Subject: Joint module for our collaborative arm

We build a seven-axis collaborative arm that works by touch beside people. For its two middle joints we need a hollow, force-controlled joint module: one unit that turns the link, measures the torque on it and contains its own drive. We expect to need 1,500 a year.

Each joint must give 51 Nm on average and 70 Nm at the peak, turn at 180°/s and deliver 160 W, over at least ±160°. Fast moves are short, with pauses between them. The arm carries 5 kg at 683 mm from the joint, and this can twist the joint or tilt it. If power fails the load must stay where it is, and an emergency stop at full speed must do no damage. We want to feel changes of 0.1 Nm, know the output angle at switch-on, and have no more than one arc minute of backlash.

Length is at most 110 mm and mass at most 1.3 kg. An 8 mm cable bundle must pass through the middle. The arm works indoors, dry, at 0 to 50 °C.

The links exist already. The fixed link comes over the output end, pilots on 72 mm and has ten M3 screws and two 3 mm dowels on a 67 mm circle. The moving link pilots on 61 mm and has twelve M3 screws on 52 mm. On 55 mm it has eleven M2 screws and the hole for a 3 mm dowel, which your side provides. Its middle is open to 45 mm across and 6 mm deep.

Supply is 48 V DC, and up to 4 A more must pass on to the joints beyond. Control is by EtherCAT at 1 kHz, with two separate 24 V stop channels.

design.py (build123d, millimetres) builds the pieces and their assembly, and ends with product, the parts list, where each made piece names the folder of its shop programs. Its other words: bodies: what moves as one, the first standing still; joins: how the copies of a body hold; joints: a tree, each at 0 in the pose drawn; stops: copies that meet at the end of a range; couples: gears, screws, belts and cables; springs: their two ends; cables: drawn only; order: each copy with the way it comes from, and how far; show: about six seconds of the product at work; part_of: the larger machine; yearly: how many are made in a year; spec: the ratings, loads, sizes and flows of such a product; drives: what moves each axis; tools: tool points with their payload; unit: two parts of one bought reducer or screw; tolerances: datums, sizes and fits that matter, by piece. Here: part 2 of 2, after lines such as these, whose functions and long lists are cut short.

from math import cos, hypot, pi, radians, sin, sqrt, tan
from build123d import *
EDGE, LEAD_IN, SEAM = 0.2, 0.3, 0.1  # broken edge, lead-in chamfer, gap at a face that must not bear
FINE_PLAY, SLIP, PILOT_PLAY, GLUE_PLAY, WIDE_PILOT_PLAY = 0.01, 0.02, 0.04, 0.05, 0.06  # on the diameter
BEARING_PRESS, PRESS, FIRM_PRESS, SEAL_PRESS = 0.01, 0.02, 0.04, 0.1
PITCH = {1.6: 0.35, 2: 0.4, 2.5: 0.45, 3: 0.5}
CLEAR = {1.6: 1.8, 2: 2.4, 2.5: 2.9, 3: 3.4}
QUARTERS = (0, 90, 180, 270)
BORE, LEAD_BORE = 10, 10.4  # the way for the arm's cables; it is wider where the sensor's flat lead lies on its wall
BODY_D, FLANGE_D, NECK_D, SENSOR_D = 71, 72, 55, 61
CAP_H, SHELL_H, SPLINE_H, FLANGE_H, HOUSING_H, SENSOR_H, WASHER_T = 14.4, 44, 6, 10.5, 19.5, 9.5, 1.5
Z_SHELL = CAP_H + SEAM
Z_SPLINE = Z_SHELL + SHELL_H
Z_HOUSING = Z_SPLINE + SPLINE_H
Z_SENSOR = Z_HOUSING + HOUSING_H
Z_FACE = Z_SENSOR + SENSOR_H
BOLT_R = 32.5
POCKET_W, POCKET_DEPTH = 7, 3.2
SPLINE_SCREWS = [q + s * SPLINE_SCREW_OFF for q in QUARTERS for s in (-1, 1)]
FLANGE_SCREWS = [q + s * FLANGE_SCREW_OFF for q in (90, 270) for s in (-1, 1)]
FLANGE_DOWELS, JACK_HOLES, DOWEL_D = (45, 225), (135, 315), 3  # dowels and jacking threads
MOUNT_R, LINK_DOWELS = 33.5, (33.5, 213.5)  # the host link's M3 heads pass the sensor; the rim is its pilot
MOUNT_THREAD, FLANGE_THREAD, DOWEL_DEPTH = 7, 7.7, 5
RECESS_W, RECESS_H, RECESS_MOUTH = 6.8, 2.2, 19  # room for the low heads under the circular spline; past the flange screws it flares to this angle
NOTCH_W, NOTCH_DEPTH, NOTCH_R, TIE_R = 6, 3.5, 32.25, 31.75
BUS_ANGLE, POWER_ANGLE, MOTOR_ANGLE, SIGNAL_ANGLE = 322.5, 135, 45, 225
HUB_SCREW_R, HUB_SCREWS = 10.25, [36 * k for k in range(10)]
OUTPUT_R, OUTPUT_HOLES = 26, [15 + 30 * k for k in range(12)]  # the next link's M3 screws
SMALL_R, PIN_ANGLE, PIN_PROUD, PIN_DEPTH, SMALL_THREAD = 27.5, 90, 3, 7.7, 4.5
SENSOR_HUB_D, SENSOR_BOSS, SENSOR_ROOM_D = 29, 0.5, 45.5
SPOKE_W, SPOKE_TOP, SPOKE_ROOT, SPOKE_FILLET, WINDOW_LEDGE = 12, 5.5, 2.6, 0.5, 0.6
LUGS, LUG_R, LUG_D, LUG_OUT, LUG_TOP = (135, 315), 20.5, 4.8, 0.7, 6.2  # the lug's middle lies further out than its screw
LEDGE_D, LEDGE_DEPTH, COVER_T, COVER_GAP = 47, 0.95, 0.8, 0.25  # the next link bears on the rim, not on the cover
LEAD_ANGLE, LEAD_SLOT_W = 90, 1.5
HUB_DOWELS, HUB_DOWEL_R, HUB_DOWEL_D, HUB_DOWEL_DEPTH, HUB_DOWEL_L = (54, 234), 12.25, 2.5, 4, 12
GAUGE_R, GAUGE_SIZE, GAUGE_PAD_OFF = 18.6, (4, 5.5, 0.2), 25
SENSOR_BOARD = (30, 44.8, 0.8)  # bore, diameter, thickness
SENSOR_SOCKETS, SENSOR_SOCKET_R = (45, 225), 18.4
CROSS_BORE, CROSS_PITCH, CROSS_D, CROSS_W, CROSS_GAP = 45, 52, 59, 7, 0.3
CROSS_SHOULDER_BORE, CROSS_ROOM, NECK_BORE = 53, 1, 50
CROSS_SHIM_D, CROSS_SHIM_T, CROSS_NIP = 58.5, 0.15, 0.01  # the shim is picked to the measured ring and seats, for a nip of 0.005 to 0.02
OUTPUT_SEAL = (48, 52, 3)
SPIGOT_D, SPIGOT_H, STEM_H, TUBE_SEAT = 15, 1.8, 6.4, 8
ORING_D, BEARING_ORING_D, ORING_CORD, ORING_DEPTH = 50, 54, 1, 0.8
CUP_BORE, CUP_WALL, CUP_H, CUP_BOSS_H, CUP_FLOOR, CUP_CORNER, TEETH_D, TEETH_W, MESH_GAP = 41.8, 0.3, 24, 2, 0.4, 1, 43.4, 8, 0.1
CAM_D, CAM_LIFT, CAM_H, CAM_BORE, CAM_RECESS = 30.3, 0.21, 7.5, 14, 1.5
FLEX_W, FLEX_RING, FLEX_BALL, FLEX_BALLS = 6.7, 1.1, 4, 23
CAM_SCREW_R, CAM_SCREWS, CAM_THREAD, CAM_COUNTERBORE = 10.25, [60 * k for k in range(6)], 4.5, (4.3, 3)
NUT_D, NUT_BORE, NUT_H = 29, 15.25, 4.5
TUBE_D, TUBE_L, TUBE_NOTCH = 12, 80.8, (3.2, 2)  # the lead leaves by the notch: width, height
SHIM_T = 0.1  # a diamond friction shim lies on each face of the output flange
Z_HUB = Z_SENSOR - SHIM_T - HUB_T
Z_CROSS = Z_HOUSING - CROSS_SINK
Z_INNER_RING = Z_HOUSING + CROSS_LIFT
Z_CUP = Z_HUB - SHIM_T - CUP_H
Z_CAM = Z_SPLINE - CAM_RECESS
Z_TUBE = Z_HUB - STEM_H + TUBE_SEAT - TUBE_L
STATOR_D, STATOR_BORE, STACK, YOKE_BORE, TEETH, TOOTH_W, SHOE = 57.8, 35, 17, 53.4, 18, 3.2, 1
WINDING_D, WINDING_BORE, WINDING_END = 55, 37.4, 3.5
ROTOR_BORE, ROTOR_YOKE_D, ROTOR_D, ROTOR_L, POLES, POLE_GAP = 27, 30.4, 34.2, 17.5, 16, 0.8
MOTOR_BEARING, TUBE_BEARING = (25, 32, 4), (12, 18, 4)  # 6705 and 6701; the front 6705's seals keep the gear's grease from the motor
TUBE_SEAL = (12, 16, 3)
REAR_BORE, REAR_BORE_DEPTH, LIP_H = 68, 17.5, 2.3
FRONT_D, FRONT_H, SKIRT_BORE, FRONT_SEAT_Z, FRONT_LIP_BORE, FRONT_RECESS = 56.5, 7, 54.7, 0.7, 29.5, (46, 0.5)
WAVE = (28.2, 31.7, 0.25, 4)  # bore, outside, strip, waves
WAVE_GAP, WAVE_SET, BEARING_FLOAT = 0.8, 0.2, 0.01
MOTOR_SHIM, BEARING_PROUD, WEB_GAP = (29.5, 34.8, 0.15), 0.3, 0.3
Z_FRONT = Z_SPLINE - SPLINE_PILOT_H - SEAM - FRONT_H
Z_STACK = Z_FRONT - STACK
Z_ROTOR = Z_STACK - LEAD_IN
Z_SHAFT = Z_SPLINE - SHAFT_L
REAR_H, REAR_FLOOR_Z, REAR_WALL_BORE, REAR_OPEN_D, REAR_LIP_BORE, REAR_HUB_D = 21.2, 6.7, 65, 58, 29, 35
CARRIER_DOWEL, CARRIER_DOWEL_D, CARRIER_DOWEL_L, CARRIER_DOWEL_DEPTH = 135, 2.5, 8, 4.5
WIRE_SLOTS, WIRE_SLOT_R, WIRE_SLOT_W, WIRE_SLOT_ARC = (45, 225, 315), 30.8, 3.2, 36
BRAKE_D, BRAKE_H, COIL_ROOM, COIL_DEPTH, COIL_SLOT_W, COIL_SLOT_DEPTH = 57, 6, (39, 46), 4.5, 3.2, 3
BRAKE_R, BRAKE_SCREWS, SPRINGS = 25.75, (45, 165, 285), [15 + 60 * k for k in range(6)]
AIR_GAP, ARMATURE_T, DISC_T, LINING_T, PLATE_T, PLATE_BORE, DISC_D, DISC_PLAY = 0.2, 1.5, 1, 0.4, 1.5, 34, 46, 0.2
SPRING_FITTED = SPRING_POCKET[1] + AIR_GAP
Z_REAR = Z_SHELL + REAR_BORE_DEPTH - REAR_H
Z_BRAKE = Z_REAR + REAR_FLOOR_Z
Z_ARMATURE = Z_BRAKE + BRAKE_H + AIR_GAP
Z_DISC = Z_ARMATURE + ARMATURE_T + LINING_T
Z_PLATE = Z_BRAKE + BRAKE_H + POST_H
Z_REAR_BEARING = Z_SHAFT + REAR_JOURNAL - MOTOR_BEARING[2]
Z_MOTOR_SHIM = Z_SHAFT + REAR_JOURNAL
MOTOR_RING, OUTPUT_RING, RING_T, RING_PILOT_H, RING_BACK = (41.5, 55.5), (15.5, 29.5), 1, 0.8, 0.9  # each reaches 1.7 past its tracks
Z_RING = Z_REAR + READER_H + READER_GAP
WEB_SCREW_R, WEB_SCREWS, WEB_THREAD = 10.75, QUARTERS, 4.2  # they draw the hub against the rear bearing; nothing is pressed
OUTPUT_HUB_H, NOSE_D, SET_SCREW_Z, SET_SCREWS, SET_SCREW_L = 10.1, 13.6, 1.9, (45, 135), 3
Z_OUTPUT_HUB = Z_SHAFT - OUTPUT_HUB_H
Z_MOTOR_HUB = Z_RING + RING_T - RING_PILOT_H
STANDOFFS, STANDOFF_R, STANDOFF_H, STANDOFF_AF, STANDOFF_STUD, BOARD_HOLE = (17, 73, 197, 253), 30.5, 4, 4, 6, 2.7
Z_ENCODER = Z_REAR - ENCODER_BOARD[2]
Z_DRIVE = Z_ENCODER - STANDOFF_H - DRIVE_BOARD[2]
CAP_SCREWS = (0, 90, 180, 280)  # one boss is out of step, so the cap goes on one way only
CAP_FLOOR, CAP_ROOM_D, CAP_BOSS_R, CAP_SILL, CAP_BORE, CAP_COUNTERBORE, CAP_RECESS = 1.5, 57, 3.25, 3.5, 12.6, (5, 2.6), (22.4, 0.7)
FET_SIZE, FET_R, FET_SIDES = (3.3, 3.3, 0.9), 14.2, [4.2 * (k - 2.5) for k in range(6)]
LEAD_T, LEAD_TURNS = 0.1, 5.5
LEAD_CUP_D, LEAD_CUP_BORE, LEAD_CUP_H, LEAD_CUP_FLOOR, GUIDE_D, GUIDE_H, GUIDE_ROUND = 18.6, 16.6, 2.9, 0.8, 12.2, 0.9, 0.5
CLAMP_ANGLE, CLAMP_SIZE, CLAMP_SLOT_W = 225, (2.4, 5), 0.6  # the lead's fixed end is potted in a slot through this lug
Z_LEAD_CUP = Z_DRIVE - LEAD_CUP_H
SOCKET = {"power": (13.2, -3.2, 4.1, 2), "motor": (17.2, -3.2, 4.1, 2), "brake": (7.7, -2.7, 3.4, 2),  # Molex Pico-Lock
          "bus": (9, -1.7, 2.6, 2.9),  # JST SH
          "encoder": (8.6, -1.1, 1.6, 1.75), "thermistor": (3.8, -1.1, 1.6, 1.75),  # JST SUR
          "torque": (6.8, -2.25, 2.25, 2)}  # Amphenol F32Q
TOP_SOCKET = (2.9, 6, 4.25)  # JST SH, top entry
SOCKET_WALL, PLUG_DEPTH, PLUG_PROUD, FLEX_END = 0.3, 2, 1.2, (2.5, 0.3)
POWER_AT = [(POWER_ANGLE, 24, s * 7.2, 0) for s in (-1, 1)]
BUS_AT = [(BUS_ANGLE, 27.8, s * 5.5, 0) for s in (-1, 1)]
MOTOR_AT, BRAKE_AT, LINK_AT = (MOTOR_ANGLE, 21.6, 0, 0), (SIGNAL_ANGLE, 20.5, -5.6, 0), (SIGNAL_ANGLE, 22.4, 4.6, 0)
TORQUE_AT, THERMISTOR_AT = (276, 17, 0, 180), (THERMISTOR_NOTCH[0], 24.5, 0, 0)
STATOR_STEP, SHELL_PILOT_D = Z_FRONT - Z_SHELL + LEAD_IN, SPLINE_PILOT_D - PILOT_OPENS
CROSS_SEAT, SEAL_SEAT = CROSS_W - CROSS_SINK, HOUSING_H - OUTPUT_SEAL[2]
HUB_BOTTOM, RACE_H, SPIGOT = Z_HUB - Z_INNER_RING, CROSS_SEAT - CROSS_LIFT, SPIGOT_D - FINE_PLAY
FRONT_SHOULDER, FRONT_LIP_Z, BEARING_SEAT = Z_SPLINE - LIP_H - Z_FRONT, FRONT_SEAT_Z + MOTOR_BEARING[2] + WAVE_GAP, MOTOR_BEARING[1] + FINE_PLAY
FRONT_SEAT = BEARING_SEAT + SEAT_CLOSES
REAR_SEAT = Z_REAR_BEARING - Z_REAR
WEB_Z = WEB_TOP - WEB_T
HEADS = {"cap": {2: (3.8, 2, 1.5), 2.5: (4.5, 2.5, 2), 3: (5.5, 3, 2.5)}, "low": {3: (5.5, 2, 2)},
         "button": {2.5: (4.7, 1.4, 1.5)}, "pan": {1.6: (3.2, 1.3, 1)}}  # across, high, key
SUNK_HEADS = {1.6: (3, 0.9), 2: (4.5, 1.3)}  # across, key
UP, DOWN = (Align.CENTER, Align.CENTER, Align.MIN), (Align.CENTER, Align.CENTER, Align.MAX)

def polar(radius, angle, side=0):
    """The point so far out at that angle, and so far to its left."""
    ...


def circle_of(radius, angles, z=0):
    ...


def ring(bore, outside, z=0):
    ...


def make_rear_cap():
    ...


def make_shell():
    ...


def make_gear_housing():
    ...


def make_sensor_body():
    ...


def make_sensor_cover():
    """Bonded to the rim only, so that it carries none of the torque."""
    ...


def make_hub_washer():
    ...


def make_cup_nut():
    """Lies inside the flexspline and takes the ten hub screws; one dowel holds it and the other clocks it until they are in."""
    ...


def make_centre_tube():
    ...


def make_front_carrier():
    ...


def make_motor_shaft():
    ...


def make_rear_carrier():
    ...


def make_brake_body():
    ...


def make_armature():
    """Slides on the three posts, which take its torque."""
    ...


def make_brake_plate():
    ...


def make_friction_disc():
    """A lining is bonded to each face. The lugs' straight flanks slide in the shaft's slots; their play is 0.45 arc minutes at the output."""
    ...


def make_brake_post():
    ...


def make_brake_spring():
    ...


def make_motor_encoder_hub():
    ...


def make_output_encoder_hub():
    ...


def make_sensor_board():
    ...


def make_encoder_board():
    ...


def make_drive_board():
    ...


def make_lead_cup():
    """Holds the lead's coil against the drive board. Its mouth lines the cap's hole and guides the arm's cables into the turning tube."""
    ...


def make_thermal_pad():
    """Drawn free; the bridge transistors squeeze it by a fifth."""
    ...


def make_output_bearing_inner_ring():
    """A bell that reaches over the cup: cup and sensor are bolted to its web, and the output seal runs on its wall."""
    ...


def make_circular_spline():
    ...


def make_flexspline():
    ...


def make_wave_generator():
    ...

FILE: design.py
def make_flexible_bearing():
    """Its outer ring is drawn round, like the cup that it bends."""
    with BuildPart() as bearing:
        with BuildSketch():
            Circle(CAM_D / 2 + FLEX_RING)
            Ellipse(CAM_D / 2 + CAM_LIFT, CAM_D / 2 - CAM_LIFT, mode=Mode.SUBTRACT)
        extrude(amount=FLEX_W)
        extrude(ring(CUP_BORE - 2 * FLEX_RING, CUP_BORE - PILOT_PLAY), FLEX_W)
        chamfer(bearing.edges().filter_by(GeomType.CIRCLE).group_by(SortBy.RADIUS)[-1], LEAD_IN)
        with Locations((0, 0, FLEX_W / 2)), PolarLocations((CAM_D + CUP_BORE) / 4, FLEX_BALLS, 5):
            Sphere(FLEX_BALL / 2, rotation=(0, 0, 90))
    return bearing.part


# ---------------------------------------------------------------- bought motor, coil and small parts
def make_stator_core():
    with BuildPart() as core:
        with BuildSketch():
            Circle(STATOR_BORE / 2 + SHOE)
            with PolarLocations(STATOR_BORE / 2, TEETH, 180 / TEETH):
                Rectangle(4 * SHOE, SHOE, mode=Mode.SUBTRACT)
            with PolarLocations(STATOR_D / 4, TEETH):
                Rectangle(YOKE_BORE / 2, TOOTH_W)
            Circle(STATOR_BORE / 2, mode=Mode.SUBTRACT)
            add(ring(YOKE_BORE, STATOR_D))
        extrude(amount=STACK)
    return core.part


def make_stator_winding():
    """Eighteen coils round the teeth, and the ring that joins them at the rear."""
    leg = 1.5
    with BuildPart() as winding:
        with BuildSketch(*[Plane((*polar(WINDING_BORE / 2, a), STACK / 2), x_dir=(0, 0, 1), z_dir=(*polar(1, a), 0)) for a in range(0, 360, 360 // TEETH)]):
            RectangleRounded(STACK + 2 * WINDING_END - 1, TOOTH_W + 2 * leg, 2 * leg)
            Rectangle(STACK, TOOTH_W, mode=Mode.SUBTRACT)
        extrude(amount=(YOKE_BORE - WINDING_BORE) / 2 - EDGE)
        extrude(ring(YOKE_BORE - 4 * leg, WINDING_D, -WINDING_END), WINDING_END - 1)
    return winding.part


def make_rotor():
    with BuildPart() as rotor:
        with BuildSketch():
            Circle(ROTOR_D / 2)
            with PolarLocations(ROTOR_D / 2, POLES):
                Rectangle(ROTOR_D - ROTOR_YOKE_D, POLE_GAP, mode=Mode.SUBTRACT)
        extrude(amount=ROTOR_L)
        Hole(ROTOR_BORE / 2)
    return rotor.part


def make_ring(bore, outside, height, edge=0):
    """A bearing's ring or shim, the brake coil, a lining or an encoder ring."""
    with BuildPart() as part:
        extrude(ring(bore, outside), height)
        if edge:
            chamfer(part.edges().filter_by(GeomType.CIRCLE), edge)
    return part.part


def make_bearing(bore, outside, width):
    """Inner and outer ring."""
    parting = bore + (outside - bore) / 3
    return make_ring(bore, parting - 0.1, width, EDGE), make_ring(parting + 0.3, outside, width, EDGE)


def make_lip_seal(shaft, outside, width):
    """Its back is at z = 0; the lip is drawn 0.1 into its shaft."""
    r, wall, outside = shaft / 2, 0.6, outside + SEAL_PRESS
    with BuildPart() as seal:
        with BuildSketch(Plane.XZ):
            Polygon((r + 0.4, 0), (outside / 2, 0), (outside / 2, width), (outside / 2 - wall, width), (outside / 2 - wall, wall),
                    (r + 0.9, wall), (r + wall, width - 0.3), (r + 0.2, width - 0.3), (r - 0.1, width - 0.9), align=None)
        revolve(axis=Axis.Z)
    return seal.part


def make_friction_shim():
    with BuildPart() as shim:
        extrude(ring(SPIGOT_D + 2 * EDGE, SENSOR_HUB_D), SHIM_T)
        with circle_of(HUB_SCREW_R, HUB_SCREWS):
            Hole(CLEAR[3] / 2)
        with circle_of(HUB_DOWEL_R, HUB_DOWELS):
            Hole((HUB_DOWEL_D + EDGE) / 2)
    return shim.part


def make_o_ring(bore):
    with BuildPart() as seal:
        Torus((bore + ORING_CORD) / 2, ORING_CORD / 2)
    return seal.part


def make_wave_spring():
    """Drawn a little higher than its gap, into the faces that it presses."""
    bore, outside, strip, waves = WAVE
    rise, steps = WAVE_GAP + WAVE_SET - strip, 8 * waves
    with BuildPart() as spring:
        for k in range(steps):  # a gap-type spring: its ends stand a few degrees apart
            angle = 354 * k / (steps - 1)
            height = (strip - WAVE_SET) / 2 + rise * (1 - cos(radians(waves * angle))) / 2
            with BuildSketch(Plane((*polar((bore + outside) / 4, angle), height), x_dir=(0, 0, 1), z_dir=(*polar(1, angle + 90), 0))):
                Rectangle(strip, (outside - bore) / 2)
        loft()
    return spring.part


def make_block(length, width, height):
    """A strain gauge or a transistor."""
    with BuildPart() as block:
        Box(length, width, height, align=UP)
    return block.part


def plug_size(kind):
    width, _, _, height = SOCKET[kind]
    return FLEX_END if kind == "torque" else (width - 4 * SOCKET_WALL, height - 2 * SOCKET_WALL)


def make_socket(kind):
    """It hangs under z = 0, with its mouth toward +x."""
    width, back, mouth, height = SOCKET[kind]
    with BuildPart() as socket:
        with Locations(((back + mouth) / 2, 0, -height / 2)):
            Box(mouth - back, width, height)
        with Locations((mouth, 0, -height / 2)):
            Box(2 * PLUG_DEPTH, *plug_size(kind), mode=Mode.SUBTRACT)
    return socket.part


def make_plug(kind):
    (width, thickness), (_, _, mouth, height) = plug_size(kind), SOCKET[kind]
    with BuildPart() as plug:
        with Locations((mouth + (PLUG_PROUD - PLUG_DEPTH) / 2, 0, -height / 2)):
            Box(PLUG_DEPTH + PLUG_PROUD, width + 2 * PRESS, thickness)
    return plug.part


def make_sensor_socket():
    with BuildPart() as socket:
        Box(*TOP_SOCKET, align=UP)
        with Locations((0, 0, TOP_SOCKET[2])):
            Box(TOP_SOCKET[0] - 4 * SOCKET_WALL, TOP_SOCKET[1] - 4 * SOCKET_WALL, PLUG_DEPTH, align=DOWN, mode=Mode.SUBTRACT)
    return socket.part


def make_screw(kind, size, length):
    across, high, key = HEADS[kind][size]
    with BuildPart() as screw:
        Cylinder(across / 2, high, align=UP)
        fillet(screw.edges().sort_by(Axis.Z)[-1], high * (0.1 if kind in ("cap", "low") else 0.7))
        Cylinder(size / 2, length, align=DOWN)
        chamfer(screw.edges().sort_by(Axis.Z)[0], size / 10)
        with BuildSketch(Plane.XY.offset(high)):
            RegularPolygon(key / 2, 6, major_radius=False)
        extrude(amount=-0.55 * high, mode=Mode.SUBTRACT)
    return screw.part


def make_sunk_screw(size, length):
    across, key = SUNK_HEADS[size]
    with BuildPart() as screw:
        Cylinder(size / 2, length, align=DOWN)
        chamfer(screw.edges().sort_by(Axis.Z)[0], size / 10)
        Cone(size / 2, across / 2, (across - size) / 2, align=DOWN)
        with BuildSketch():
            RegularPolygon(key / 2, 6, major_radius=False)
        extrude(amount=-0.35 * size, mode=Mode.SUBTRACT)
    return screw.part


def make_set_screw(size=2, length=SET_SCREW_L, key=0.9):
    with BuildPart() as screw:
        Cylinder(size / 2, length, align=DOWN)
        chamfer(screw.edges().sort_by(Axis.Z)[0], size / 8)
        with BuildSketch():
            RegularPolygon(key / 2, 6, major_radius=False)
        extrude(amount=-0.4 * length, mode=Mode.SUBTRACT)
    return screw.part


def make_dowel(d, length):
    with BuildPart() as dowel:
        Cylinder(d / 2, length, align=UP)
        chamfer(dowel.edges().filter_by(GeomType.CIRCLE), d / 10)
    return dowel.part


def make_standoff():
    with BuildPart() as standoff:
        with BuildSketch():
            RegularPolygon(STANDOFF_AF / 2, 6, major_radius=False)
        extrude(amount=STANDOFF_H)
        Cylinder(2.5 / 2, STANDOFF_H + STANDOFF_STUD, align=UP)
        Cylinder(2.5 / 2, STANDOFF_H - 0.8, align=UP, mode=Mode.SUBTRACT)
    return standoff.part


# ---------------------------------------------------------------- places
def at(z, radius=0, angle=0, side=0, turn=0, flip=False):
    return Location((*polar(radius, angle, side), z), (0, 0, angle + turn)) * Rot(180 if flip else 0, 0, 0)


def hung(z, place):
    angle, radius, side, turn = place
    return at(z, radius, angle, side, turn)


Z_POCKET = Z_HOUSING + FLANGE_H - POCKET_DEPTH
Z_SENSOR_BOARD = Z_SENSOR + LUG_TOP

if __name__ == "__main__":
    motor_inner, motor_outer = make_bearing(*MOTOR_BEARING)
    tube_inner, tube_outer = make_bearing(*TUBE_BEARING)
    shim, lining, spring, post, standoff = make_friction_shim(), make_ring(PLATE_BORE, DISC_D, LINING_T), make_brake_spring(), make_brake_post(), make_standoff()
    gauge, transistor, sensor_socket = make_block(*GAUGE_SIZE), make_block(*FET_SIZE), make_sensor_socket()
    power_socket, bus_socket, link_socket, link_plug = make_socket("power"), make_socket("bus"), make_socket("encoder"), make_plug("encoder")
    hub_screw, flange_screw, spline_screw = make_screw("cap", 3, 20), make_screw("cap", 3, 20), make_screw("low", 3, 10)
    tie_screw, cap_screw, cam_screw = make_screw("cap", 2.5, 30), make_screw("cap", 2.5, 12), make_screw("cap", 2, 6)
    brake_screw, web_screw = make_sunk_screw(2, 14), make_sunk_screw(1.6, 5)
    drive_screw, sensor_screw = make_screw("button", 2.5, 4), make_screw("pan", 1.6, 4)
    set_screw, flange_dowel, hub_dowel = make_set_screw(), make_dowel(DOWEL_D, 20), make_dowel(HUB_DOWEL_D, HUB_DOWEL_L)
    assembly = Compound(children=[
        at(Z_SHELL) * make_shell(),  # Shell-1
        at(0) * make_rear_cap(),  # Rear cap-1
        at(Z_HOUSING) * make_gear_housing(),  # Gear housing-1
        at(Z_SPLINE) * make_circular_spline(),  # Circular spline-1
        at(Z_SENSOR) * make_sensor_body(),  # Sensor body-1
        at(Z_FACE - LEDGE_DEPTH) * make_sensor_cover(),  # Sensor cover-1
        at(Z_FACE) * make_hub_washer(),  # Hub washer-1
        at(Z_FACE + PIN_PROUD - 10, SMALL_R, PIN_ANGLE) * make_dowel(DOWEL_D, 10),  # Output dowel-1
        *[at(Z_FACE + WASHER_T, HUB_SCREW_R, a) * hub_screw for a in HUB_SCREWS],  # Hub screw
        *[at(Z_POCKET, BOLT_R, a) * flange_screw for a in FLANGE_SCREWS],  # Flange screw
        *[at(Z_SPLINE + RECESS_H, BOLT_R, a, flip=True) * spline_screw for a in SPLINE_SCREWS],  # Spline screw
        *[at(Z_SPLINE - DOWEL_DEPTH, BOLT_R, a) * flange_dowel for a in FLANGE_DOWELS],  # Flange dowel
        *[at(Z_SPLINE - NOTCH_DEPTH, TIE_R, a) * tie_screw for a in QUARTERS],  # Tie screw
        *[at(CAP_COUNTERBORE[1], TIE_R, a, flip=True) * cap_screw for a in CAP_SCREWS],  # Cap screw
        *[at(Z_SENSOR + SPOKE_TOP, GAUGE_R, a) * gauge for a in QUARTERS],  # Strain gauge
        at(Z_SENSOR_BOARD) * make_sensor_board(),  # Sensor board-1
        *[at(Z_SENSOR_BOARD + SENSOR_BOARD[2], SENSOR_SOCKET_R, a) * sensor_socket for a in SENSOR_SOCKETS],  # Sensor socket
        *[at(Z_SENSOR_BOARD + SENSOR_BOARD[2], LUG_R, a) * sensor_screw for a in LUGS],  # Sensor board screw
        *[at(Z_SENSOR + HUB_DOWEL_DEPTH - 1 - HUB_DOWEL_L, HUB_DOWEL_R, a) * hub_dowel for a in HUB_DOWELS],  # Hub dowel
        *[at(z - SHIM_T) * shim for z in (Z_HUB, Z_SENSOR)],  # Friction shim
        at(Z_TUBE) * make_centre_tube(),  # Centre tube-1
        at(Z_INNER_RING) * make_output_bearing_inner_ring(),  # Output bearing inner ring-1
        at(Z_CROSS) * make_ring(CROSS_PITCH + CROSS_GAP, CROSS_D, CROSS_W, LEAD_IN),  # Output bearing outer ring-1
        at(Z_CROSS + CROSS_W) * make_ring(CROSS_SHOULDER_BORE, CROSS_SHIM_D, CROSS_SHIM_T),  # Bearing shim-1
        at(Z_SENSOR, flip=True) * make_lip_seal(*OUTPUT_SEAL),  # Output seal-1
        at(Z_CUP) * make_flexspline(),  # Flexspline-1
        at(Z_CUP + CUP_H - CUP_BOSS_H - NUT_H) * make_cup_nut(),  # Cup nut-1
        at(Z_CAM) * make_wave_generator(),  # Wave generator-1
        at(Z_CAM + CAM_H - FLEX_W) * make_flexible_bearing(),  # Flexible bearing-1
        *[at(Z_CAM + CAM_H - CAM_COUNTERBORE[1], CAM_SCREW_R, a) * cam_screw for a in CAM_SCREWS],  # Cam screw
        at(Z_CROSS - ORING_DEPTH / 2) * make_o_ring(BEARING_ORING_D),  # Bearing O-ring-1
        at(Z_FRONT + FRONT_SHOULDER + ORING_DEPTH / 2) * make_o_ring(ORING_D),  # O-ring-1
        at(Z_FRONT) * make_front_carrier(),  # Front carrier-1
        at(Z_SPLINE - TUBE_SEAL[2]) * make_lip_seal(*TUBE_SEAL),  # Tube seal-1
        *[at(z) * motor_inner for z in (Z_FRONT + FRONT_SEAT_Z, Z_REAR_BEARING)],  # Motor bearing inner ring
        *[at(z) * motor_outer for z in (Z_FRONT + FRONT_SEAT_Z, Z_REAR_BEARING)],  # Motor bearing outer ring
        at(Z_MOTOR_SHIM) * make_ring(*MOTOR_SHIM),  # Motor bearing shim-1
        at(Z_SHAFT) * tube_inner,  # Tube bearing inner ring-1
        at(Z_SHAFT) * tube_outer,  # Tube bearing outer ring-1
        at(Z_STACK) * make_stator_core(),  # Stator core-1
        at(Z_STACK) * make_stator_winding(),  # Stator winding-1
        at(Z_ROTOR) * make_rotor(),  # Rotor-1
        at(Z_SHAFT) * make_motor_shaft(),  # Motor shaft-1
        at(Z_REAR) * make_rear_carrier(),  # Rear carrier-1
        at(Z_REAR + REAR_H - CARRIER_DOWEL_DEPTH, TIE_R, CARRIER_DOWEL) * make_dowel(CARRIER_DOWEL_D, CARRIER_DOWEL_L),  # Carrier dowel-1
        at(Z_FRONT + FRONT_LIP_Z - WAVE_GAP) * make_wave_spring(),  # Wave spring-1
        at(Z_BRAKE) * make_brake_body(),  # Brake body-1
        at(Z_BRAKE + BRAKE_H - COIL_DEPTH) * make_ring(COIL_ROOM[0] + EDGE, COIL_ROOM[1] - EDGE, COIL_DEPTH - EDGE),  # Brake coil-1
        *[at(Z_ARMATURE - SPRING_FITTED, BRAKE_R, a) * spring for a in SPRINGS],  # Brake spring
        *[at(Z_BRAKE + BRAKE_H, BRAKE_R, a) * post for a in BRAKE_SCREWS],  # Brake post
        at(Z_ARMATURE) * make_armature(),  # Armature-1
        at(Z_DISC) * make_friction_disc(),  # Friction disc-1
        *[at(z) * lining for z in (Z_DISC - LINING_T, Z_DISC + DISC_T)],  # Brake lining
        at(Z_PLATE) * make_brake_plate(),  # Brake plate-1
        *[at(Z_PLATE + PLATE_T, BRAKE_R, a) * brake_screw for a in BRAKE_SCREWS],  # Brake screw
        at(Z_MOTOR_HUB) * make_motor_encoder_hub(),  # Motor encoder hub-1
        *[at(Z_MOTOR_HUB + WEB_Z, WEB_SCREW_R, a, flip=True) * web_screw for a in WEB_SCREWS],  # Encoder hub screw
        at(Z_RING) * make_ring(*MOTOR_RING, RING_T, EDGE / 2),  # Motor encoder ring-1
        at(Z_OUTPUT_HUB) * make_output_encoder_hub(),  # Output encoder hub-1
        at(Z_RING) * make_ring(*OUTPUT_RING, RING_T, EDGE / 2),  # Output encoder ring-1
        *[at(Z_OUTPUT_HUB + SET_SCREW_Z, (TUBE_D - SLIP) / 2 + SET_SCREW_L, a) * Rot(0, 90, 0) * set_screw for a in SET_SCREWS],  # Set screw
        at(Z_ENCODER) * make_encoder_board(),  # Encoder board-1
        *[at(Z_ENCODER - STANDOFF_H, STANDOFF_R, a) * standoff for a in STANDOFFS],  # Standoff
        at(Z_DRIVE) * make_drive_board(),  # Drive board-1
        *[at(Z_DRIVE, STANDOFF_R, a, flip=True) * drive_screw for a in STANDOFFS],  # Drive board screw
        *[at(Z_DRIVE - FET_SIZE[2], FET_R, MOTOR_ANGLE, side) * transistor for side in FET_SIDES],  # Bridge transistor
        at(CAP_FLOOR, FET_R, MOTOR_ANGLE) * make_thermal_pad(),  # Thermal pad-1
        at(Z_LEAD_CUP) * make_lead_cup(),  # Lead cup-1
        *[hung(Z_DRIVE, place) * power_socket for place in POWER_AT],  # Power socket
        *[hung(Z_DRIVE, place) * bus_socket for place in BUS_AT],  # Bus socket
        *[hung(z, LINK_AT) * link_socket for z in (Z_DRIVE, Z_ENCODER)],  # Encoder socket
        *[hung(z, LINK_AT) * link_plug for z in (Z_DRIVE, Z_ENCODER)],  # Encoder plug
        hung(Z_DRIVE, MOTOR_AT) * make_socket("motor"),  # Motor socket-1
        hung(Z_DRIVE, MOTOR_AT) * make_plug("motor"),  # Motor plug-1
        hung(Z_DRIVE, BRAKE_AT) * make_socket("brake"),  # Brake socket-1
        hung(Z_DRIVE, BRAKE_AT) * make_plug("brake"),  # Brake plug-1
        hung(Z_DRIVE, TORQUE_AT) * make_socket("torque"),  # Torque socket-1
        hung(Z_DRIVE, TORQUE_AT) * make_plug("torque"),  # Torque plug-1
        hung(Z_ENCODER, THERMISTOR_AT) * make_socket("thermistor"),  # Thermistor socket-1

        hung(Z_ENCODER, THERMISTOR_AT) * make_plug("thermistor"),  # Thermistor plug-1
    ])


# ---------------------------------------------------------------- the product
def copies(name, count):
    return [f"{name}-{k + 1}" for k in range(count)]


def made(name, material, finish, **more):
    return {name: {"folder": name.lower().replace(" ", "_"), "material": material, "finish": finish, **more}}


def bought(name, what, material, finish, grams, **more):
    return {name: {"bought": what, "material": material, "finish": finish, "grams": grams, **more}}


def thread(male, d, pitch, z0, z1):
    return {"male": male, "d": d, "pitch": pitch, "from": [0, 0, z0], "to": [0, 0, z1]}


def seat(d, z, size, **more):
    """A round face on the axis that is held closer than the general tolerance."""
    return {"at": [d / 2, 0, z], "size": size, **more}


def put(names, way, travel=30):
    """A step of assembly: those copies come from above (1), from below (-1), or along a direction."""
    return {"put": [names] if isinstance(names, str) else names, "from": [0, 0, way] if isinstance(way, int) else list(way), "travel": travel}


def group(name, first, *steps):
    return {"group": name, "steps": [{"put": [first]}, *steps]}


def plug_in(name, place):
    return put(name, (*polar(1, place[0] + place[3]), 0), PLUG_DEPTH + 0.5)


def via(angle, radius, side, z, out=0, up=0, left=0, body="housing"):
    """A point of a cable's way, with its direction outward, upward and to the left."""
    return [body, [*polar(radius, angle, side), z], [*polar(out, angle, left), up]]


def at_plug(kind, place, z_board, side=0, way=-1):
    """The cable's end in the back of its plug; way is -1 where it arrives, 1 where it leaves."""
    angle, radius, offset, turn = place
    facing = -1 if turn else 1
    return via(angle, radius + facing * (SOCKET[kind][2] + PLUG_PROUD), offset + side, z_board - SOCKET[kind][3] / 2, out=way * facing)


def motor_lead(side, colour):
    slot = sqrt(WIRE_SLOT_R ** 2 - side ** 2)
    return {"d": 1, "finish": f"{colour} plastic", "through": [
        via(MOTOR_ANGLE, sqrt(WINDING_D ** 2 / 4 - side ** 2), side, Z_STACK - 2, out=1, up=-0.5), via(MOTOR_ANGLE, slot, side, Z_PLATE, up=-1),
        via(MOTOR_ANGLE, slot, side, Z_DRIVE + 3.5, up=-1), at_plug("motor", MOTOR_AT, Z_DRIVE, side)]}


def brake_lead(side, colour):
    z, at_socket = Z_BRAKE + BRAKE_H - COIL_DEPTH / 2, BRAKE_AT[2] + side
    return {"d": 0.7, "finish": f"{colour} plastic", "through": [
        via(SIGNAL_ANGLE, COIL_ROOM[1] / 2 - EDGE / 2, side, z, out=1), via(SIGNAL_ANGLE, WIRE_SLOT_R - 3, side, z, out=1),
        via(SIGNAL_ANGLE, WIRE_SLOT_R, side, z - 3, up=-1), via(SIGNAL_ANGLE, WIRE_SLOT_R - 0.6, at_socket, Z_DRIVE + 3.5, up=-1),
        at_plug("brake", BRAKE_AT, Z_DRIVE, side)]}


def gauge_lead(angle):
    z = Z_SENSOR + SPOKE_TOP + GAUGE_SIZE[2]
    return {"d": 0.3, "finish": "copper", "through": [
        via(angle, GAUGE_R, GAUGE_SIZE[1] / 2, z, up=0.3, left=1, body="output"), via(angle + GAUGE_PAD_OFF, SENSOR_SOCKET_R, 0, Z_SENSOR_BOARD, up=1, left=0.6, body="output")]}


def torque_lead():
    """From the sensor board down the tube's wall, out through its notch, round the coil and through the cup's clamp."""
    wall, z, steps = LEAD_BORE / 2 - LEAD_T, Z_DRIVE - SOCKET["torque"][3] / 2, round(6 * LEAD_TURNS)
    first, last = TUBE_D / 2 + 2 * LEAD_T, (LEAD_CUP_BORE - CLAMP_SLOT_W) / 2
    coil = [via(CLAMP_ANGLE - 60 * (steps - k), first + (last - first) * k / steps, 0, z, left=1, body="output" if k < steps / 2 else "housing") for k in range(2, steps + 1)]
    return {"d": LEAD_T, "finish": "#c8862a plastic", "through": [
        via(LEAD_ANGLE, SENSOR_SOCKET_R, 0, Z_SENSOR_BOARD + SENSOR_BOARD[2] + LEAD_T, out=-1, body="output"),
        via(LEAD_ANGLE, wall + 1, 0, Z_SENSOR_BOARD + 1, out=-1, body="output"),
        *[via(LEAD_ANGLE, wall, 0, level, up=-1, body="output") for level in (Z_SENSOR_BOARD, z + 1)],
        via(LEAD_ANGLE + 15, first, 0, z, out=0.3, left=1, body="output"), *coil,
        via(CLAMP_ANGLE, last, CLAMP_SIZE[1] + 1, z, left=1), at_plug("torque", TORQUE_AT, Z_DRIVE)]}


# The gear set's flange and hub, the output bearing, the thin seals, the shims, the wave spring, the coil, the linings and the
# encoder rings are ordered to these sizes.
GEAR_SET = "strain wave gear set, size 17, 100:1, long cup, high torque: 51 Nm average, 70 Nm peak, 143 Nm momentary"
STATOR = "frameless motor stator 57.8 x 17, 48 V, 0.78 Nm at 6.2 A, 2.3 Nm peak, with NTC thermistor"
CROSS_NAME = "crossed roller bearing for size 17 gears, 45 x 59 x 7, hardened flanged inner ring, preloaded"
MOTOR_BEARING_NAME = "ball bearing 6705-2RS, 25 x 32 x 4"
TUBE_BEARING_NAME = "ball bearing 6701-ZZ C3, 12 x 18 x 4"
BLACK, GREY, LILAC = "#2f3030 anodised aluminium", "#474848 anodised aluminium", "#9a9db8 anodised aluminium"

product = {
    "name": "Force-controlled robot joint module, size 17",
    "yearly": 1500,
    "part_of": "collaborative robot arm",
    "pieces": {
        **made("Shell", "aluminium 6061-T6", "aluminium"),
        **made("Rear cap", "aluminium 6061-T6", GREY),
        **made("Gear housing", "aluminium 7075-T6", LILAC),
        **made("Sensor body", "aluminium 7075-T6", BLACK),
        **made("Sensor cover", "aluminium 5052-H32", BLACK),
        **made("Hub washer", "steel C45", "blackened steel"),
        **made("Cup nut", "alloy steel 42CrMo4", "blackened steel"),
        **made("Centre tube", "stainless steel 304", "stainless steel"),
        **made("Front carrier", "aluminium 6061-T6", GREY),
        **made("Motor shaft", "stainless steel 420", "stainless steel"),
        **made("Rear carrier", "aluminium 6061-T6", GREY),
        **made("Brake body", "free-cutting steel 11SMnPb30", "zinc steel"),
        **made("Armature", "steel DC01", "nickel"),
        **made("Brake plate", "steel DC01", "nickel"),
        **made("Friction disc", "stainless steel 304", "stainless steel"),
        **made("Brake post", "stainless steel 303", "stainless steel"),
        **made("Brake spring", "spring steel", "steel"),
        **made("Motor encoder hub", "free-cutting steel 11SMnPb30", "blackened steel"),
        **made("Output encoder hub", "free-cutting steel 11SMnPb30", "blackened steel"),
        **made("Sensor board", "FR4", "green plastic"),
        **made("Encoder board", "FR4", "green plastic"),
        **made("Drive board", "FR4", "green plastic"),
        **made("Lead cup", "PA12", "black plastic"),
        **made("Thermal pad", "silicone", "#7f9fc0 plastic"),
        **bought("Circular spline", GEAR_SET, "ductile iron", "#9a9db8 paint", 98),
        **bought("Flexspline", GEAR_SET, "steel", "steel", 21),
        **bought("Wave generator", GEAR_SET, "steel", "steel", 27),
        **bought("Flexible bearing", GEAR_SET, "steel", "steel", 19),
        **bought("Stator core", STATOR, "steel", "steel", 120),
        **bought("Stator winding", STATOR, "copper", "copper", 70),
        **bought("Rotor", "frameless motor rotor 34.2 x 27 x 17.5, 16 NdFeB poles", "steel", "nickel", 42),
        **bought("Brake coil", "brake coil 48 V, 50 ohm, 410 turns, 46 W for 0.1 s to pull in and 1.3 W to hold", "copper", "copper", 12),
        **bought("Brake lining", "moulded friction lining 34 x 46 x 0.4, ground, friction 0.35 on steel", "friction composite", "#5a4030 plastic", 0.6),
        **bought("Output bearing inner ring", CROSS_NAME, "steel", "steel", 78),
        **bought("Output bearing outer ring", CROSS_NAME, "steel", "steel", 30),
        **bought("Bearing shim", "shim ring 53 x 58.5 x 0.15, picked from 0.05 to 0.35 in steps of 0.01", "steel", "steel", 0.6),
        **bought("Motor bearing inner ring", MOTOR_BEARING_NAME, "steel", "steel", 3),
        **bought("Motor bearing outer ring", MOTOR_BEARING_NAME, "steel", "steel", 4),
        **bought("Motor bearing shim", "shim ring 29.5 x 34.8 x 0.15, picked from 0.05 to 0.39 in steps of 0.02", "steel", "steel", 0.3),
        **bought("Tube bearing inner ring", TUBE_BEARING_NAME, "steel", "steel", 1.2),
        **bought("Tube bearing outer ring", TUBE_BEARING_NAME, "steel", "steel", 1.9),
        **bought("Output seal", "lip seal 48 x 52 x 3 NBR", "rubber NBR", "black rubber", 2),
        **bought("Tube seal", "lip seal 12 x 16 x 3 FKM", "rubber FKM", "brown rubber", 0.6),
        **bought("Friction shim", "diamond friction shim 15.4 x 29 x 0.1, friction 0.55", "steel", "nickel", 0.3),
        "O-ring": {"bought": "ORING 50x1"},
        "Bearing O-ring": {"bought": "ORING 54x1"},
        **bought("Wave spring", "wave spring washer 28.2 x 31.7 x 0.25, 20 N at 0.8 mm", "spring steel", "steel", 0.3, flexible=True),
        **bought("Motor encoder ring", "magnetic nonius encoder ring 41.5 x 55.5 x 1, 64 and 63 pole pairs, master poles 1.28", "ferrite", "#2c5560 plastic", 3.8),
        **bought("Output encoder ring", "magnetic nonius encoder ring 15.5 x 29.5 x 1, 32 and 31 pole pairs, master poles 1.28", "ferrite", "#2c5560 plastic", 1.8),
        **bought("Strain gauge", "foil shear strain gauge, half bridge, 1000 ohm", "polyimide", "#c8862a plastic", 0.01),
        **bought("Bridge transistor", "MOSFET CSD19537Q3, 100 V, 12 milliohm", "epoxy", "black plastic", 0.05),
        **bought("Sensor socket", "socket JST BM04B-SRSS-TB", "PA6", "#383939 plastic", 0.1),
        **bought("Power socket", "socket Molex Pico-Lock 205338-0004, 6.5 A a pin", "PA6", "black plastic", 0.3),
        **bought("Bus socket", "socket JST SM07B-SRSS-TB", "PA6", "white plastic", 0.15),
        **bought("Motor socket", "socket Molex Pico-Lock 205338-0006, 6.5 A a pin", "PA6", "black plastic", 0.4),
        **bought("Motor plug", "plug Molex Pico-Lock 205341-0206", "PA6", "black plastic", 0.2),
        **bought("Brake socket", "socket Molex Pico-Lock 504050-0291", "PA6", "black plastic", 0.15),
        **bought("Brake plug", "plug Molex Pico-Lock 504051-0201", "PA6", "black plastic", 0.1),
        **bought("Encoder socket", "socket JST SM08B-SURS-TF", "PA6", "white plastic", 0.1),
        **bought("Encoder plug", "plug JST 08SUR-32S", "PA6", "white plastic", 0.05),
        **bought("Torque socket", "socket Amphenol F32Q-1A7H1-11004 for a flex circuit, with slide lock", "PA6", "white plastic", 0.1),
        **bought("Torque plug", "plug end of the flex circuit lead, 4 ways at 0.5, stiffened", "polyimide", "#c8862a plastic", 0.01),
        **bought("Thermistor socket", "socket JST SM02B-SURS-TF", "PA6", "white plastic", 0.05),
        **bought("Thermistor plug", "plug JST 02SUR-32S", "PA6", "white plastic", 0.02),
        **bought("Standoff", "hexagon spacer M2.5 x 4, male and female", "brass", "brass", 0.5,
                 threads=[thread(True, 2.5, PITCH[2.5], STANDOFF_H, STANDOFF_H + STANDOFF_STUD), thread(False, 2.5, PITCH[2.5], 0, STANDOFF_H - 0.8)]),
        **bought("Spline screw", "low head socket screw DIN 7984 M3x10", "steel", "steel", 0.8, threads=[thread(True, 3, PITCH[3], 0, -10)]),
        **bought("Encoder hub screw", "countersunk screw ISO 14581 M1.6x5", "steel", "steel", 0.1, threads=[thread(True, 1.6, PITCH[1.6], -0.7, -5)]),
        "Hub screw": {"bought": "ISO4762 M3x20", "finish": "blackened steel"},
        "Flange screw": {"bought": "ISO4762 M3x20", "finish": "#9a9db8 zinc steel"},
        "Tie screw": {"bought": "ISO4762 M2.5x30", "finish": "zinc steel"},
        "Cap screw": {"bought": "ISO4762 M2.5x12", "finish": "blackened steel"},
        "Cam screw": {"bought": "ISO4762 M2x6"},
        "Brake screw": {"bought": "ISO10642 M2x14"},
        "Drive board screw": {"bought": "ISO7380 M2.5x4"},
        "Sensor board screw": {"bought": "ISO7045 M1.6x4"},
        "Set screw": {"bought": "ISO4026 M2x3"},
        "Output dowel": {"bought": "ISO2338 3x10", "finish": "blackened steel"},
        "Flange dowel": {"bought": "ISO2338 3x20"},
        "Hub dowel": {"bought": "ISO2338 2.5x12"},
        "Carrier dowel": {"bought": "ISO2338 2.5x8"},
    },
    "bodies": {
        "housing": ["Shell-1"],
        "output": ["Sensor body-1", "Sensor cover-1", "Hub washer-1", "Output dowel-1", "Sensor board-1", "Centre tube-1",
                   "Output bearing inner ring-1", "Flexspline-1", "Cup nut-1", "Tube bearing inner ring-1", "Output encoder hub-1", "Output encoder ring-1",
                   *copies("Hub screw", 10), *copies("Hub dowel", 2), *copies("Friction shim", 2), *copies("Strain gauge", 4), *copies("Sensor socket", 2),
                   *copies("Sensor board screw", 2), *copies("Set screw", 2)],
        "rotor": ["Motor shaft-1", "Rotor-1", "Wave generator-1", "Flexible bearing-1", "Tube seal-1", "Tube bearing outer ring-1", "Friction disc-1",
                  "Motor encoder hub-1", "Motor encoder ring-1", *copies("Motor bearing inner ring", 2), *copies("Cam screw", 6), *copies("Brake lining", 2),
                  *copies("Encoder hub screw", 4)],
        "armature": ["Armature-1"],
    },
    # All screws are set with threadlocker, which also seals the hub screws against the grease.
    "joins": [
        ["Sensor cover-1", "Sensor body-1", "glue"], ["Output dowel-1", "Sensor body-1", "press"],
        *[[c, "Sensor body-1", "glue"] for c in copies("Strain gauge", 4)],
        *[[c, "Sensor board-1", "solder"] for c in copies("Sensor socket", 2)],
        *[[c, "Output bearing inner ring-1", "press"] for c in copies("Hub dowel", 2)], ["Hub dowel-2", "Cup nut-1", "press"],
        ["Centre tube-1", "Output bearing inner ring-1", "glue"],
        *[[c, "Gear housing-1", "press"] for c in (*copies("Flange dowel", 2), "Output seal-1", "Output bearing outer ring-1")],
        ["Front carrier-1", "Shell-1", "press"], ["Carrier dowel-1", "Rear carrier-1", "press"],
        ["Stator core-1", "Shell-1", "glue"], ["Rotor-1", "Motor shaft-1", "glue"],
        *[[c, "Motor shaft-1", "press"] for c in ("Motor bearing inner ring-1", "Tube seal-1", "Tube bearing outer ring-1")],
        *[[c, "Friction disc-1", "glue"] for c in copies("Brake lining", 2)],
        ["Brake coil-1", "Brake body-1", "glue"], ["Thermal pad-1", "Rear cap-1", "glue"], ["Lead cup-1", "Drive board-1", "glue"],
        ["Motor encoder ring-1", "Motor encoder hub-1", "glue"], ["Output encoder ring-1", "Output encoder hub-1", "glue"],
        *[[c, "Drive board-1", "solder"] for c in (*copies("Bridge transistor", 6), *copies("Power socket", 2), *copies("Bus socket", 2),
                                                    "Motor socket-1", "Brake socket-1", "Torque socket-1", "Encoder socket-1")],
        ["Encoder socket-2", "Encoder board-1", "solder"], ["Thermistor socket-1", "Encoder board-1", "solder"],
        *[[f"{kind} plug-{k}", f"{kind} socket-{k}", "press"] for kind, k in (("Motor", 1), ("Brake", 1), ("Torque", 1), ("Thermistor", 1), ("Encoder", 1), ("Encoder", 2))],
    ],
    # The output has no stop: its range is the controller's, and spares the sensor's lead. The coil pulls the armature off the disc.
    "joints": [
        {"name": "output", "type": "hinge", "on": "housing", "moves": "output", "at": [0, 0, Z_INNER_RING + RACE_H / 2], "axis": [0, 0, 1], "range": [-178, 178]},
        {"name": "rotor", "type": "hinge", "on": "housing", "moves": "rotor", "at": [0, 0, Z_STACK + STACK / 2], "axis": [0, 0, 1]},
        {"name": "brake release", "type": "slide", "on": "housing", "moves": "armature", "at": [0, 0, Z_ARMATURE], "axis": [0, 0, -1], "range": [0, AIR_GAP]},
    ],
    "stops": [{"joint": "brake release", "at": 0, "between": ["Armature-1", "Brake lining-1"]},
              {"joint": "brake release", "at": AIR_GAP, "between": ["Armature-1", "Brake body-1"]}],
    "couples": [{"follows": "rotor", "drive": "output", "ratio": -100, "between": ["Flexible bearing-1", "Flexspline-1"], "unit": True}],
    "springs": [{"copy": c, "from": ["housing", [*polar(BRAKE_R, a), Z_ARMATURE - SPRING_FITTED]], "to": ["armature", [*polar(BRAKE_R, a), Z_ARMATURE]]}
                for c, a in zip(copies("Brake spring", 6), SPRINGS)],
    # Seals take 0.04 Nm at the rotor. Through a gear of 70%, (0.78 - 0.04) x 100 x 70% = 52 Nm; the drive's 8.5 A give 1.07 Nm, or 72 Nm.
    # 3,000 rpm / 100 = 180 degrees a second, for which the motor needs 45 V.
    # Cup and sensor on the output flange: 10 screws of class 12.9 x 3.6 kN x 0.55 x 11.3 mm = 224 Nm; without the shims it would be 61 Nm.
    # Brake: 6 springs x 12 N x 0.35 x 2 faces x 20 mm = 1.0 Nm, or 100 Nm at the output before the gear's own friction.
    # A stop from full speed with the payload puts 115 Nm through the gear, within its momentary 143.
    # The brake's coil is wound to pull in over the widest gap when it is hot and the supply is 20% low.
    "drives": [{"joint": "output", "by": ["Stator core-1", "Rotor-1"], "rated": 51, "peak": 70, "speed": 180, "brake": True}],
    "tools": [{"on": "Sensor body-1", "at": [0, 0, Z_FACE], "payload_kg": 5}],
    # Rails: 48 V from the arm, 5.6 A rated and 8 A peak, fused at 10 A. The two power sockets (two 6.5 A pins a pole) and the copper
    #   between them bear 13 A, this joint and those beyond it together. The arm's supply takes the braking energy; should it not,
    #   the controller's comparator stops the bridge and drops the brake at 58 V, and a suppressor holds the link under 70 V.
    #   48 V 1 A behind the stop relay, for gate driver and brake; 5 V 0.4 A from the step-down converter; 3.3 V 0.25 A from its regulator.
    # Motor: three-phase bridge on the drive, two leads a phase to the motor socket, 6.2 A rated and 8.5 A peak.
    # Brake coil: low-side switch with a freewheel diode, two leads to the brake socket, 0.96 A to pull in and 0.16 A to hold.
    #   It is off while the controller is in reset; if it sticks on, a resettable fuse trips within seconds and the brake falls in.
    # Encoders: two reading chips on the encoder board, 5 V and SPI by the flat link; the motor's thermistor joins that link.
    # Torque sensor: four gauge leads to the sensor board; a fused 5 V and RS-485 by the flex circuit, which is potted at both ends.
    # Bus: EtherCAT in and out on the bus sockets, with two 24 V stop channels and their return. One channel enables the gate driver and
    #   the brake's switch; the other closes the relay that feeds them. Either alone cuts the torque and sets the brake; the controller only reads them.
    "cables": [
        *[motor_lead(2 * k - 5, colour) for k, colour in enumerate(("red", "red", "yellow", "yellow", "blue", "blue"))],
        brake_lead(-0.75, "red"), brake_lead(0.75, "black"),
        {"d": 0.7, "finish": "white plastic", "through": [
            via(THERMISTOR_AT[0], WINDING_D / 2, 0, Z_STACK - 2, out=1, up=-0.5), via(THERMISTOR_AT[0], WIRE_SLOT_R, 0, Z_PLATE, up=-1),
            via(THERMISTOR_AT[0], WIRE_SLOT_R, 0, Z_REAR + 1.5, up=-1), at_plug("thermistor", THERMISTOR_AT, Z_ENCODER)]},
        {"d": 0.6, "finish": "grey plastic", "through": [
            at_plug("encoder", LINK_AT, Z_ENCODER, way=1), via(SIGNAL_ANGLE, 28.6, LINK_AT[2], Z_DRIVE + 1.9, up=-1), at_plug("encoder", LINK_AT, Z_DRIVE)]},
        torque_lead(),
        *[gauge_lead(a) for a in QUARTERS],
    ],
    "order": [
        {"put": ["Shell-1"]},
        group("front carrier", "Front carrier-1", put("Wave spring-1", -1)),
        put("@front carrier", -1, 50),
        put(["Stator core-1", "Stator winding-1"], -1, 50),
        # Shaft and brake are built on the bench, where the disc's lugs are in view and each press is backed by the shaft's other end.
        group("rotor and brake", "Rear carrier-1", put("Carrier dowel-1", 1), put(["Motor bearing inner ring-2", "Motor bearing outer ring-2"], 1),
              put("Motor bearing shim-1", 1),
              group("magnet", "Brake body-1", put("Brake coil-1", 1)), put("@magnet", 1), put(copies("Brake spring", 6), 1), put(copies("Brake post", 3), 1),
              put("Armature-1", 1),
              group("shaft", "Motor shaft-1", put("Tube seal-1", 1), put(["Tube bearing inner ring-1", "Tube bearing outer ring-1"], -1),
                    group("disc", "Friction disc-1", put("Brake lining-1", -1), put("Brake lining-2", 1)), put("@disc", -1)),
              put("@shaft", 1), put("Brake plate-1", 1, 40), put(copies("Brake screw", 3), 1, 50),
              put("Rotor-1", 1), put(["Motor bearing inner ring-1", "Motor bearing outer ring-1"], 1),
              group("motor ring", "Motor encoder hub-1", put("Motor encoder ring-1", -1)), put("@motor ring", -1), put(copies("Encoder hub screw", 4), -1)),
        put("@rotor and brake", -1, 50),  # guided by a mandrel in the shaft's bore
        put(copies("Tie screw", 4), 1, 40),
        put("O-ring-1", 1),
        put(["Wave generator-1", "Flexible bearing-1"], 1),  # its own screws draw it home
        put(copies("Cam screw", 6), 1),
        group("reducer", "Gear housing-1", put(copies("Flange dowel", 2), -1), put("Bearing shim-1", -1),
              put(["Output bearing inner ring-1", "Output bearing outer ring-1"], -1), put("Output seal-1", 1), put(copies("Hub dowel", 2), 1),
              put("Centre tube-1", -1), put("Friction shim-1", -1, 90), put("Flexspline-1", -1, 90), put("Cup nut-1", -1, 90),
              group("spline", "Circular spline-1", put("Bearing O-ring-1", 1)), put("@spline", -1, 70), put(copies("Spline screw", 8), -1, 70)),
        put("@reducer", 1, 70),
        put(copies("Flange screw", 4), 1, 50),
        group("sensor", "Sensor body-1", put("Output dowel-1", 1), put(copies("Strain gauge", 4), 1),
              group("sensor board", "Sensor board-1", put(copies("Sensor socket", 2), 1)), put("@sensor board", 1),
              put(copies("Sensor board screw", 2), 1), put("Sensor cover-1", 1)),
        put("Friction shim-2", 1), put("@sensor", 1), put("Hub washer-1", 1), put(copies("Hub screw", 10), 1, 40),
        group("output ring", "Output encoder hub-1", put("Output encoder ring-1", -1)), put("@output ring", -1),
        group("encoder board", "Encoder board-1", put(["Encoder socket-2", "Thermistor socket-1"], -1)), put("@encoder board", -1),
        put(copies("Standoff", 4), -1),
        *[put(c, (*polar(1, a), 0), 40) for c, a in zip(copies("Set screw", 2), SET_SCREWS)],
        plug_in("Thermistor plug-1", THERMISTOR_AT), plug_in("Encoder plug-2", LINK_AT),
        group("drive", "Drive board-1", put([*copies("Bridge transistor", 6), *copies("Power socket", 2), *copies("Bus socket", 2),
                                             "Motor socket-1", "Brake socket-1", "Torque socket-1", "Encoder socket-1"], -1)),
        put("@drive", -1),
        put(copies("Drive board screw", 4), -1),
        plug_in("Motor plug-1", MOTOR_AT), plug_in("Brake plug-1", BRAKE_AT), plug_in("Encoder plug-1", LINK_AT), plug_in("Torque plug-1", TORQUE_AT),
        put("Lead cup-1", -1),  # over the wound lead, with the output at 0
        group("cap", "Rear cap-1", put("Thermal pad-1", 1)), put("@cap", -1),
        put(copies("Cap screw", 4), -1),
    ],
    "show": [{"move": {"brake release": AIR_GAP}, "seconds": 0.3}, {"move": {"output": 175}, "seconds": 1.5}, {"move": {"output": -175}, "seconds": 2.5},
             {"move": {"output": 0}, "seconds": 1.5}, {"move": {"brake release": 0}, "seconds": 0.3}],
    # The seats between circular spline and motor bearings keep the rigid cam on the gear's axis.
    "tolerances": {
        "Shell": {"general": "ISO 2768-mK", "datums": [[*polar(BOLT_R, JACK_HOLES[0]), SHELL_H], [SHELL_PILOT_D / 2, 0, SHELL_H - LIP_H / 2]],
                  "features": [seat(SHELL_PILOT_D, SHELL_H - LIP_H / 2, "JS6"), seat(FRONT_D, STATOR_STEP + FRONT_SHOULDER / 2, "JS6", position=0.015),
                               seat(REAR_BORE, REAR_BORE_DEPTH / 2, "JS7", position=0.03)]},
        "Front carrier": {"general": "ISO 2768-mK", "datums": [[(FRONT_D + FIRM_PRESS) / 2, 0, FRONT_H / 2]],
                          "features": [seat(FRONT_D + FIRM_PRESS, FRONT_H / 2, "js6"), seat(FRONT_SEAT, FRONT_H / 2, "JS6", position=0.012)]},
        "Rear carrier": {"general": "ISO 2768-mK", "datums": [[TIE_R - 2, 0, REAR_H], [(REAR_BORE - WIDE_PILOT_PLAY) / 2, 0, REAR_H / 2]],
                         "features": [seat(REAR_BORE - WIDE_PILOT_PLAY, REAR_H / 2, "js7"), seat(BEARING_SEAT, REAR_SEAT + MOTOR_BEARING[2] / 2, "JS6", position=0.03)]},
        "Gear housing": {"general": "ISO 2768-mK", "datums": [[FLANGE_D / 2 - 1, 0, 0], [(CROSS_D - BEARING_PRESS) / 2, 0, CROSS_SEAT / 2]],
                         "features": [{"at": [*polar(BOLT_R, a), CROSS_SEAT / 2], "size": "H7", "position": 0.02} for a in FLANGE_DOWELS]},
    },
    "spec": {"size": [FLANGE_D, FLANGE_D, 98], "grams": 1100, "volts": 48, "watts": 160,
             "loads": [{"joint": "output", "newton_metres": 70}],
             "mates": [["Sensor body-1", f"PCD {2 * OUTPUT_R}"], ["Gear housing-1", f"PCD {2 * MOUNT_R:g}"]]},
}
